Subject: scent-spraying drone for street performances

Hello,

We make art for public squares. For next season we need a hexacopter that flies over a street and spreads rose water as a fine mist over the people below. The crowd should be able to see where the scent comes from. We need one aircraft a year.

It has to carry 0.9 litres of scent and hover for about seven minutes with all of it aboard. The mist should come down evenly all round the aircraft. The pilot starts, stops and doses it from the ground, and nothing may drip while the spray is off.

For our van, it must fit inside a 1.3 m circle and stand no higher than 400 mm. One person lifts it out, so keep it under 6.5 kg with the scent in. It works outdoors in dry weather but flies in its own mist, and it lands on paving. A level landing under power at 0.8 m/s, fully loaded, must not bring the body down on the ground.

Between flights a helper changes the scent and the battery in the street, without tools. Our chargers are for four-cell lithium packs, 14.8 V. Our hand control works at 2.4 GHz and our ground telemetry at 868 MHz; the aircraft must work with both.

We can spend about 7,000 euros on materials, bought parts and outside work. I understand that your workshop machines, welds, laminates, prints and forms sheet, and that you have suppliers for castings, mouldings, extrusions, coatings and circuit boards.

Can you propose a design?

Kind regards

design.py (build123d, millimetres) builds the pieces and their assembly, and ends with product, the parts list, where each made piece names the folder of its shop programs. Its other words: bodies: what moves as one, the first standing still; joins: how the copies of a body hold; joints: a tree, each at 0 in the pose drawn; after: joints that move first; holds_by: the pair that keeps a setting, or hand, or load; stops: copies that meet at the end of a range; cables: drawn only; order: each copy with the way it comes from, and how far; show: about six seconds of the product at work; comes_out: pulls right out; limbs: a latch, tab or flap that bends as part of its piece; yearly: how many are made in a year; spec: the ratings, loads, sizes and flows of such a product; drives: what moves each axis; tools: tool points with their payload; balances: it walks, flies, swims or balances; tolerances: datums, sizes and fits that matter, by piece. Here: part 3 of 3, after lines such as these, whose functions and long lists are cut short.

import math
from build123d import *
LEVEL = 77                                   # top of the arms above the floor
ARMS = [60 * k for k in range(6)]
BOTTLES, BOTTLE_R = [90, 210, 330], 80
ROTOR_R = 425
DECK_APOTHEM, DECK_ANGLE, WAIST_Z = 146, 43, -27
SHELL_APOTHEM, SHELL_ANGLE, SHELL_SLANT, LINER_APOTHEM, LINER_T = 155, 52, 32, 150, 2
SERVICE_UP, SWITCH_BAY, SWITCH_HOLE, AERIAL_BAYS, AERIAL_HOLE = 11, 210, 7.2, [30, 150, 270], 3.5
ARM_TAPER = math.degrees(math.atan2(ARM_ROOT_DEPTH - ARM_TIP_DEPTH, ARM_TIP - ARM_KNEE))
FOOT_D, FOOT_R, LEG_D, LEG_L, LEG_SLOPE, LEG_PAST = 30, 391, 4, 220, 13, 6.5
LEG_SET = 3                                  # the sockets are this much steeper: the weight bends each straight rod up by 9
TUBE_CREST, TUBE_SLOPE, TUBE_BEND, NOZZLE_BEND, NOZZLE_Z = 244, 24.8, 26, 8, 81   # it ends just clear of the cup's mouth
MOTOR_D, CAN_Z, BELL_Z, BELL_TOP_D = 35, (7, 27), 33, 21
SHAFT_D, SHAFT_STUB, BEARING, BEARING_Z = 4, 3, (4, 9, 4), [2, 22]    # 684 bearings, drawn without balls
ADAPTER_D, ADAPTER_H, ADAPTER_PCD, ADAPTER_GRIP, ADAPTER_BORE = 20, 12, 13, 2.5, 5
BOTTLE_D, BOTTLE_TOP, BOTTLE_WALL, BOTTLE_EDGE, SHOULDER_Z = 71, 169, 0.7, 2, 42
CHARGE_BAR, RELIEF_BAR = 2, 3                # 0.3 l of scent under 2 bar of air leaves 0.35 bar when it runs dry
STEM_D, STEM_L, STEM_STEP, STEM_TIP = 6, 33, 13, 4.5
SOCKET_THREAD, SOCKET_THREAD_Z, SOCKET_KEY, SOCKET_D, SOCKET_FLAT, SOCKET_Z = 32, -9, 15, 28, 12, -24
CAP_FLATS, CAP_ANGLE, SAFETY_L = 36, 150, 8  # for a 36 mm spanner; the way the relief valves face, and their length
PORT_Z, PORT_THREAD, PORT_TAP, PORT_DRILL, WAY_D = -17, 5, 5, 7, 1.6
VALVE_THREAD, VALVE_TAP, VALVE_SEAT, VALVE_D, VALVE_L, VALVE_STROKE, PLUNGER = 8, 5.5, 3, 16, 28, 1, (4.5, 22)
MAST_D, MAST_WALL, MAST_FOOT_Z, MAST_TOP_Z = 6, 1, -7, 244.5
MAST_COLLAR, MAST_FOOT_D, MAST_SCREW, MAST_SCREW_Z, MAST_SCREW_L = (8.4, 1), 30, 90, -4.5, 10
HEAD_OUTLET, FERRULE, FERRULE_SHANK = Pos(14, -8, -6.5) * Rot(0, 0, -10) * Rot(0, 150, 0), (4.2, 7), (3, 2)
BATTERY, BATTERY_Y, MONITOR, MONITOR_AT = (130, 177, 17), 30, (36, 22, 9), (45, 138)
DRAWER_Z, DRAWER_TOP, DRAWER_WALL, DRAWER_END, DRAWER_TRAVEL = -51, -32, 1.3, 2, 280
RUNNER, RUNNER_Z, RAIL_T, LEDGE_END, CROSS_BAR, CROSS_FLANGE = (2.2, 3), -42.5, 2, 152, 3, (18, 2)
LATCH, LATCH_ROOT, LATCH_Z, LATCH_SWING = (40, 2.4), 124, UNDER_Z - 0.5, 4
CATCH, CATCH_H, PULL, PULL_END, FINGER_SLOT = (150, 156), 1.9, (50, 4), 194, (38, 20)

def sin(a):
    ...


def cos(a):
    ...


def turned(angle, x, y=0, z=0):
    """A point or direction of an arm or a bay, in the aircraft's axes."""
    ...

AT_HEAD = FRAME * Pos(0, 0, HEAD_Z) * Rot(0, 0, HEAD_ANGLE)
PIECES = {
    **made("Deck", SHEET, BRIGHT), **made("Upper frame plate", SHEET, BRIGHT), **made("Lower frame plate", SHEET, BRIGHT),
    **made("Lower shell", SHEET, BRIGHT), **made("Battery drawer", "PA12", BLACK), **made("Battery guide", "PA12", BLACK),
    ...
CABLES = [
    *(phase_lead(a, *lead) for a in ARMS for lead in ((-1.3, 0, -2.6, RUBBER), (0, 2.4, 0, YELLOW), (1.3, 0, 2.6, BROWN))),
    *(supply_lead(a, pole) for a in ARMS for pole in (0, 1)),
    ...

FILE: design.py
# ---------------------------------------------------------------- order of assembly

def copies(name, count, k=0):
    """The k-th set of count copies of a piece."""
    return [f"{name}-{count * k + i + 1}" for i in range(count)]


def put(names, way, travel):
    return {"put": [names] if isinstance(names, str) else names, "from": list(way), "travel": travel}


def group(name, first, *steps):
    return {"group": name, "steps": [{"put": [first] if isinstance(first, str) else first}, *steps]}


ABOVE, BELOW, BEHIND = (0, 0, 1), (0, 0, -1), (0, 1, 0)
facing = lambda bay, way=1: turned(bay, way * sin(SHELL_ANGLE), 0, -way * cos(SHELL_ANGLE))
hand = lambda k: f"{('CCW', 'CW')[k % 2]}-{k // 2 + 1}"
motor_still = lambda k: [f"Motor {part}-{k + 1}" for part in ("base", "stator", "winding")] + copies("Motor bearing outer ring", 2, k)
motor_turning = lambda k: [f"Motor rotor-{k + 1}", f"Motor magnet can-{k + 1}", *copies("Motor bearing inner ring", 2, k)]


def arm_steps(k):
    n, way = k + 1, lambda *v: turned(ARMS[k], *v)
    under = way(sin(ARM_TAPER), 0, -cos(ARM_TAPER))
    return [
        group(f"adapter {n}", f"Propeller adapter-{n}", put(copies("Drive pin", 2, k), ABOVE, 30)),
        group(f"leg socket {n}", f"Leg socket-{n}", put(f"Socket insert-{n}", way(-sin(LEG_SLOPE + LEG_SET), 0, -cos(LEG_SLOPE + LEG_SET)), 10)),
        group(f"tube {n}", f"Feed tube-{n}", {"put": [f"Strut-{n}"], "along": f"Feed tube-{n}"}, put(copies("Strut insert", 2, k), BELOW, 10)),
        group(f"arm {n}", f"Arm-{n}", put(f"Arm floor-{n}", BELOW, 30), put(f"Lead grommet-{n}", under, 10), put(f"@leg socket {n}", way(-1), 115),
              put(f"Root block-{n}", BELOW, 35), put(copies("Root bolt", 2, k), way(0, -1), 25), put(copies("Root nut", 2, k), way(0, 1), 12),
              put(f"Anti-drip valve-{n}", way(-1), 10), put(f"Tube seal-{n}", ABOVE, 8), put(f"Motor seat-{n}", BELOW, 15)),
        group(f"rotor {n}", motor_still(k) + motor_turning(k), put(f"@adapter {n}", ABOVE, 8), put(copies("Adapter screw, thread lock", 4, k), ABOVE, 45),
              put(f"Propeller {hand(k)}", ABOVE, 35), put(f"Atomiser {hand(k)}", ABOVE, 25), put(f"Atomiser washer-{n}", ABOVE, 30), put(f"Propeller nut-{n}", ABOVE, 30)),
    ]


def outer_steps(k):
    """The strut is screwed on for good before leg and motor leads are in the arm. The motor slides in under the nozzle;
    for a change of propeller its two screws come out and it slides aside on the loops of its leads."""
    n, down = k + 1, lambda slope: turned(ARMS[k], cos(slope), 0, -sin(slope))
    return [put(f"@tube {n}", ABOVE, 20), put(copies("Strut screw, thread lock", 2, k), BELOW, 32),
            put(f"@rotor {n}", down(0), 40), put(copies("Motor screw, thread lock", 2, k), BELOW, 20),
            put(f"Leg-{n}", down(LEG_SLOPE + LEG_SET), 70), put(f"Socket screw, thread lock-{n}", down(90 + LEG_SLOPE + LEG_SET), 15),
            put(f"Ball foot-{n}", down(LEG_SLOPE - LEG_SET / 2), 28)]


def hose_steps(name, count, first):
    """Each hose takes two open clamps, is bowed, and is pushed onto a barb at each end; then the clamps are pinched"""
    return [step for k in range(count) for step in ({"put": [f"{name}-{k + 1}"], "in_place": "threaded"},
                                                    {"put": copies("Hose clamp", 2, first + k), "along": f"{name}-{k + 1}"})]


def bottle_steps(k):
    n = k + 1
    return [
        group(f"socket {n}", f"Bottle socket-{n}", put(f"Socket pin-{n}", ABOVE, 22)),
        group(f"cap {n}", f"Bottle cap-{n}", put(f"Cap ball-{n}", ABOVE, 32), put(f"Cap spring-{n}", ABOVE, 28), put(f"Strainer-{n}", ABOVE, 10),
              put(f"Neck seal-{n}", ABOVE, 15), put(f"Socket seal-{n}", BELOW, 5), put(f"Relief valve-{n}", turned(CAP_ANGLE, 1), 10)),
        group(f"cartridge {n}", f"Bottle-{n}", put(f"Air valve-{n}", BELOW, BOTTLE_TOP + STEM_L),
              *(put(f"Air valve {part}-{n}", ABOVE, STEM_L + 2) for part in ("washer", "collar", "nut", "cap")), put(f"@cap {n}", BELOW, 20)),
    ]


ORDER = [
    *(step for k in range(6) for step in arm_steps(k)), *(step for k in range(3) for step in bottle_steps(k)),
    group("manifold", "Manifold-1", *(put(f"Inlet barb-{k + 1}", turned(a, 1), 8) for k, a in enumerate(BOTTLES)),
          *(put(f"Restrictor-{k + 1}", turned(a, 1), 8) for k, a in enumerate(ARMS))),
    group("upper plate", "Upper frame plate-1", put(copies("Manifold stud", 3), ABOVE, 28)),
    group("lower plate", "Lower frame plate-1", put(copies("Standoff", 16), ABOVE, 12), put(copies("Plate grommet", 3), ABOVE, 6), put(copies("Damper", 4), BELOW, 6),
          put(copies("Foam tape", 3), ABOVE, 5), put("Drip tray-1", ABOVE, 15), put("Drain hose-1", BELOW, 12)),
    group("guide", "Battery guide-1", put("Module tape-1", ABOVE, 22), put("Power module-1", ABOVE, 22)),
    group("battery", "Battery drawer-1", put(["Battery-1", "Battery plug-1", "Cell monitor-1"], ABOVE, 24)),
    group("controller", "Controller plate-1", put("Flight controller-1", ABOVE, 10)),
    group("power board", "Power board-1", put(copies("Rotor fuse", 6), ABOVE, 6)),
    group("shell", "Lower shell-1", put("Floor liner-1", ABOVE, 30), *(put(f"Aerial grommet-{k + 1}", facing(a), 8) for k, a in enumerate(AERIAL_BAYS)),
          put("Arming switch-1", facing(SWITCH_BAY, -1), 12), put("Switch nut-1", facing(SWITCH_BAY), 12)),
    group("mast", "Mast foot-1", put("Mast-1", ABOVE, 15), put("Mast screw, thread lock-1", turned(MAST_SCREW, 1), 20)),
    group("antenna", "Antenna base-1", put("Cable ferrule-1", tuple(Plane(AT_HEAD * HEAD_OUTLET).z_dir), 8), put("GPS and compass-1", ABOVE, 10), put("Antenna dome-1", ABOVE, 10)),

    {"put": ["Deck-1"]}, put("@upper plate", BELOW, 35),
    put("@mast", BELOW, MAST_TOP_Z + 30), {"put": ["Upper cable sleeve-1", "Lower cable sleeve-1"], "in_place": "threaded"}, put("@antenna", ABOVE, 15),
    put("@manifold", BELOW, 20), put(copies("Manifold nut, thread lock", 3), BELOW, 8),
    *(put(f"@socket {n}", ABOVE, 30) for n in (1, 2, 3)), put(copies("Socket nut", 3), BELOW, 30),
    *(step for k, a in enumerate(BOTTLES) for step in (
        put([f"Valve coil-{k + 1}", f"Valve plunger-{k + 1}"], turned(a, 1), 14), put(f"Socket barb-{k + 1}", turned(a, -1), 8))),
    *hose_steps("Feed hose", 3, 0),
    *(put(f"@arm {k + 1}", BELOW, 45) for k in range(6)), put(copies("Deck screw, thread lock", 12), ABOVE, 14),
    *hose_steps("Arm hose", 6, 3),
    *(step for k in range(6) for step in outer_steps(k)),
    put("@lower plate", BELOW, 25), put(copies("Frame screw, thread lock", 6), BELOW, 14), put(copies("Shell spacer", 6), BELOW, 12),
    put("@guide", BELOW, 25), put(copies("Guide screw, thread lock", 8), BELOW, 25),
    put(copies("Thermal pad", 6), BELOW, 10), put(copies("Speed controller", 6), BELOW, 10),
    put("@power board", BELOW, 10), put("Dosing board-1", BELOW, 10), put(copies("Board screw, thread lock", 8), BELOW, 10),
    put("@controller", BELOW, 20), put(["Radio receiver-1", "Telemetry radio-1"], BELOW, 10),
    put("@shell", BELOW, 30), put(copies("Shell screw, thread lock", 6), BELOW, 10),
    *(put(f"@cartridge {n}", ABOVE, 18) for n in (1, 2, 3)),   # screwed down onto the collar by hand, and then pumped up
    put("@battery", BEHIND, DRAWER_TRAVEL),
]

each = lambda count, first, second, how, share=1: [[f"{first}-{i + 1}", f"{second}-{i // share + 1}", how] for i in range(count)]
SPIN = [720 * (-1) ** k for k in range(6)]
rotors = lambda turns: {f"rotor {k + 1}": turns * way for k, way in enumerate(SPIN)}
valves = lambda *lifted: {f"valve {n}": VALVE_STROKE * (n in lifted) for n in (1, 2, 3)}

product = {
    "name": "Scent-spraying hexacopter drone",
    "yearly": 1,
    "pieces": PIECES,
    "bodies": {
        "frame": ["Deck-1"],   # with the caps' balls, which shut when a bottle is screwed out, and the legs, which spring
        **{f"rotor {k + 1}": [*motor_turning(k), f"Propeller adapter-{k + 1}", *copies("Adapter screw, thread lock", 4, k), *copies("Drive pin", 2, k),
                              f"Propeller {hand(k)}", f"Atomiser {hand(k)}", f"Atomiser washer-{k + 1}", f"Propeller nut-{k + 1}"] for k in range(6)},
        **{f"plunger {n}": [f"Valve plunger-{n}"] for n in (1, 2, 3)},
        "battery": ["Battery drawer-1", "Battery-1", "Battery plug-1", "Cell monitor-1"],
    },
    "joins": [
        *each(6, "Arm floor", "Arm", "weld"),   # TIG, stitched along both lower edges
        *each(6, "Socket insert", "Leg socket", "press"), *each(12, "Strut insert", "Strut", "press", 2),   # knurled, and melted in hot
        *each(6, "Leg socket", "Arm", "glue"), *each(6, "Ball foot", "Leg", "glue"), *each(6, "Feed tube", "Strut", "glue"), *each(6, "Motor seat", "Arm", "glue"),
        *each(3, "Socket pin", "Bottle socket", "press"), *each(12, "Drive pin", "Propeller adapter", "press", 2),
        # Self-clinching: the sheet flows into their grooves
        *each(3, "Manifold stud", "Upper frame plate", "press", 3),
        *each(16, "Standoff", "Lower frame plate", "press", 16),
        # Stretched over barbs and the tray's spout
        *each(3, "Feed hose", "Socket barb", "press"), *each(3, "Feed hose", "Inlet barb", "press"),
        *each(6, "Arm hose", "Anti-drip valve", "press"), *each(6, "Arm hose", "Restrictor", "press"), *each(1, "Drain hose", "Drip tray", "press"),
        *([clamp, hose, "clamp"] for k, hose in enumerate(copies("Feed hose", 3) + copies("Arm hose", 6)) for clamp in copies("Hose clamp", 2, k)),
        *([f"{name}-1", "Antenna base-1", "glue"] for name in ("Mast", "Antenna dome", "GPS and compass", "Cable ferrule")),
        ["Battery plug-1", "Battery drawer-1", "glue"],
        *each(6, "Rotor fuse", "Power board", "glue", 6),   # soldered to their pads, and staked with adhesive
        # Self-adhesive, or on double-sided tape
        *each(6, "Thermal pad", "Lower frame plate", "glue", 6), *each(6, "Speed controller", "Thermal pad", "glue"),
        *([f"{name}-1", "Lower frame plate-1", "glue"] for name in ("Radio receiver", "Telemetry radio")),
        *each(3, "Foam tape", "Lower frame plate", "glue", 3), *each(3, "Foam tape", "Drip tray", "glue", 3),
        *([f"{name}-1", "Module tape-1", "glue"] for name in ("Power module", "Battery guide")),
        *([f"{name}-1", "Battery drawer-1", "glue"] for name in ("Battery", "Cell monitor")),
        ["Flight controller-1", "Controller plate-1", "glue"], ["Floor liner-1", "Lower shell-1", "glue"],
    ],
    "joints": [
        *({"name": f"rotor {k + 1}", "type": "hinge", "on": "frame", "moves": f"rotor {k + 1}", "at": turned(a, ROTOR_R, 0, LEVEL + sum(CAN_Z) / 2), "axis": ABOVE}
          for k, a in enumerate(ARMS)),
        *({"name": f"valve {k + 1}", "type": "slide", "on": "frame", "moves": f"plunger {k + 1}", "at": turned(a, BOTTLE_R + SOCKET_FLAT, 0, LEVEL + PORT_Z),
           "axis": turned(a, 1), "range": [0, VALVE_STROKE]} for k, a in enumerate(BOTTLES)),
        {"name": "drawer", "type": "slide", "on": "frame", "moves": "battery", "at": (0, BATTERY_Y, LEVEL + RUNNER_Z), "axis": BEHIND, "range": [0, DRAWER_TRAVEL],
         "comes_out": True, "after": {"latch": LATCH_SWING}, "holds_by": ["Battery drawer-1", "Lower frame plate-1"]},
    ],
    "limbs": [{"name": "latch", "of": "Battery drawer-1", "box": [(-LATCH[0] / 2 - 0.5, LATCH_ROOT, LATCH_Z - LATCH[1] - 0.5), (LATCH[0] / 2 + 0.5, PULL_END + 1, WAIST_Z)],
               "at": (0, LATCH_ROOT, LEVEL + LATCH_Z - LATCH[1] / 2), "axis": (-1, 0, 0), "range": [0, LATCH_SWING]}],
    "stops": [*({"joint": f"valve {n}", "at": lift, "between": [f"Valve plunger-{n}", f"{name}-{n}"]}
                for n in (1, 2, 3) for lift, name in ((0, "Bottle socket"), (VALVE_STROKE, "Valve coil"))),
              {"joint": "drawer", "at": 0, "between": ["Battery drawer-1", "Battery guide-1"]}],
    "drives": [
        *({"joint": f"rotor {n}", "by": [f"Motor stator-{n}", f"Motor magnet can-{n}"], "rated": 0.37, "peak": 0.45, "speed": 8200 * 6} for n in range(1, 7)),
        *({"joint": f"valve {n}", "by": [f"Valve coil-{n}", f"Valve plunger-{n}"], "rated": 1.5, "peak": 2, "speed": 100} for n in (1, 2, 3)),
    ],
    "tools": [{"on": f"Bottle-{k + 1}", "at": turned(a, BOTTLE_R, 0, LEVEL + SHOULDER_Z), "payload_kg": 0.3} for k, a in enumerate(BOTTLES)],
    "balances": True,   # it flies
    "tolerances": {"Propeller adapter": {"general": "ISO 2768-fH", "datums": [[-ADAPTER_PCD / 2, 0, 0], [0, 0, SHAFT_STUB / 2]],
                                         "features": [{"at": [0, 0, SHAFT_STUB / 2], "size": "H7", "position": 0.03, "ra": 0.8}]}},
    "cables": CABLES,
    "order": ORDER,

    "show": [{"move": rotors(1), "seconds": 1.5},
             *({"move": {**rotors(1 + 2 * n), **valves(n)}, "seconds": 1.2, "steady": True} for n in (1, 2, 3)),
             {"move": {**rotors(8), **valves()}, "seconds": 1.2}],
    "spec": {
        "grams": 4600,
        "volts": 14.8, "watts": 780, "run_hours": 0.12, "rpm": 8200, "use": "outdoor",   # power and time in hover with the scent aboard; speed at full thrust
        "loads": [{"on": "Motor base-1", "newtons": 21, "way": ABOVE, "at": (ROTOR_R, 0, LEVEL)}, {"in": "Bottle-1", "bar": 1.5 * RELIEF_BAR}],   # full thrust; pumping on against the open relief valve
        "flows": [{"of": "rose water", "bar": CHARGE_BAR, "in": turned(BOTTLES[k // 2], BOTTLE_R, 0, LEVEL + SHOULDER_Z), "out": turned(a, ROTOR_R, 0, LEVEL + NOZZLE_Z + 2),
                   "open": valves(k // 2 + 1), "shut": valves(), "bore": 0.5} for k, a in enumerate(ARMS)],
    },
}
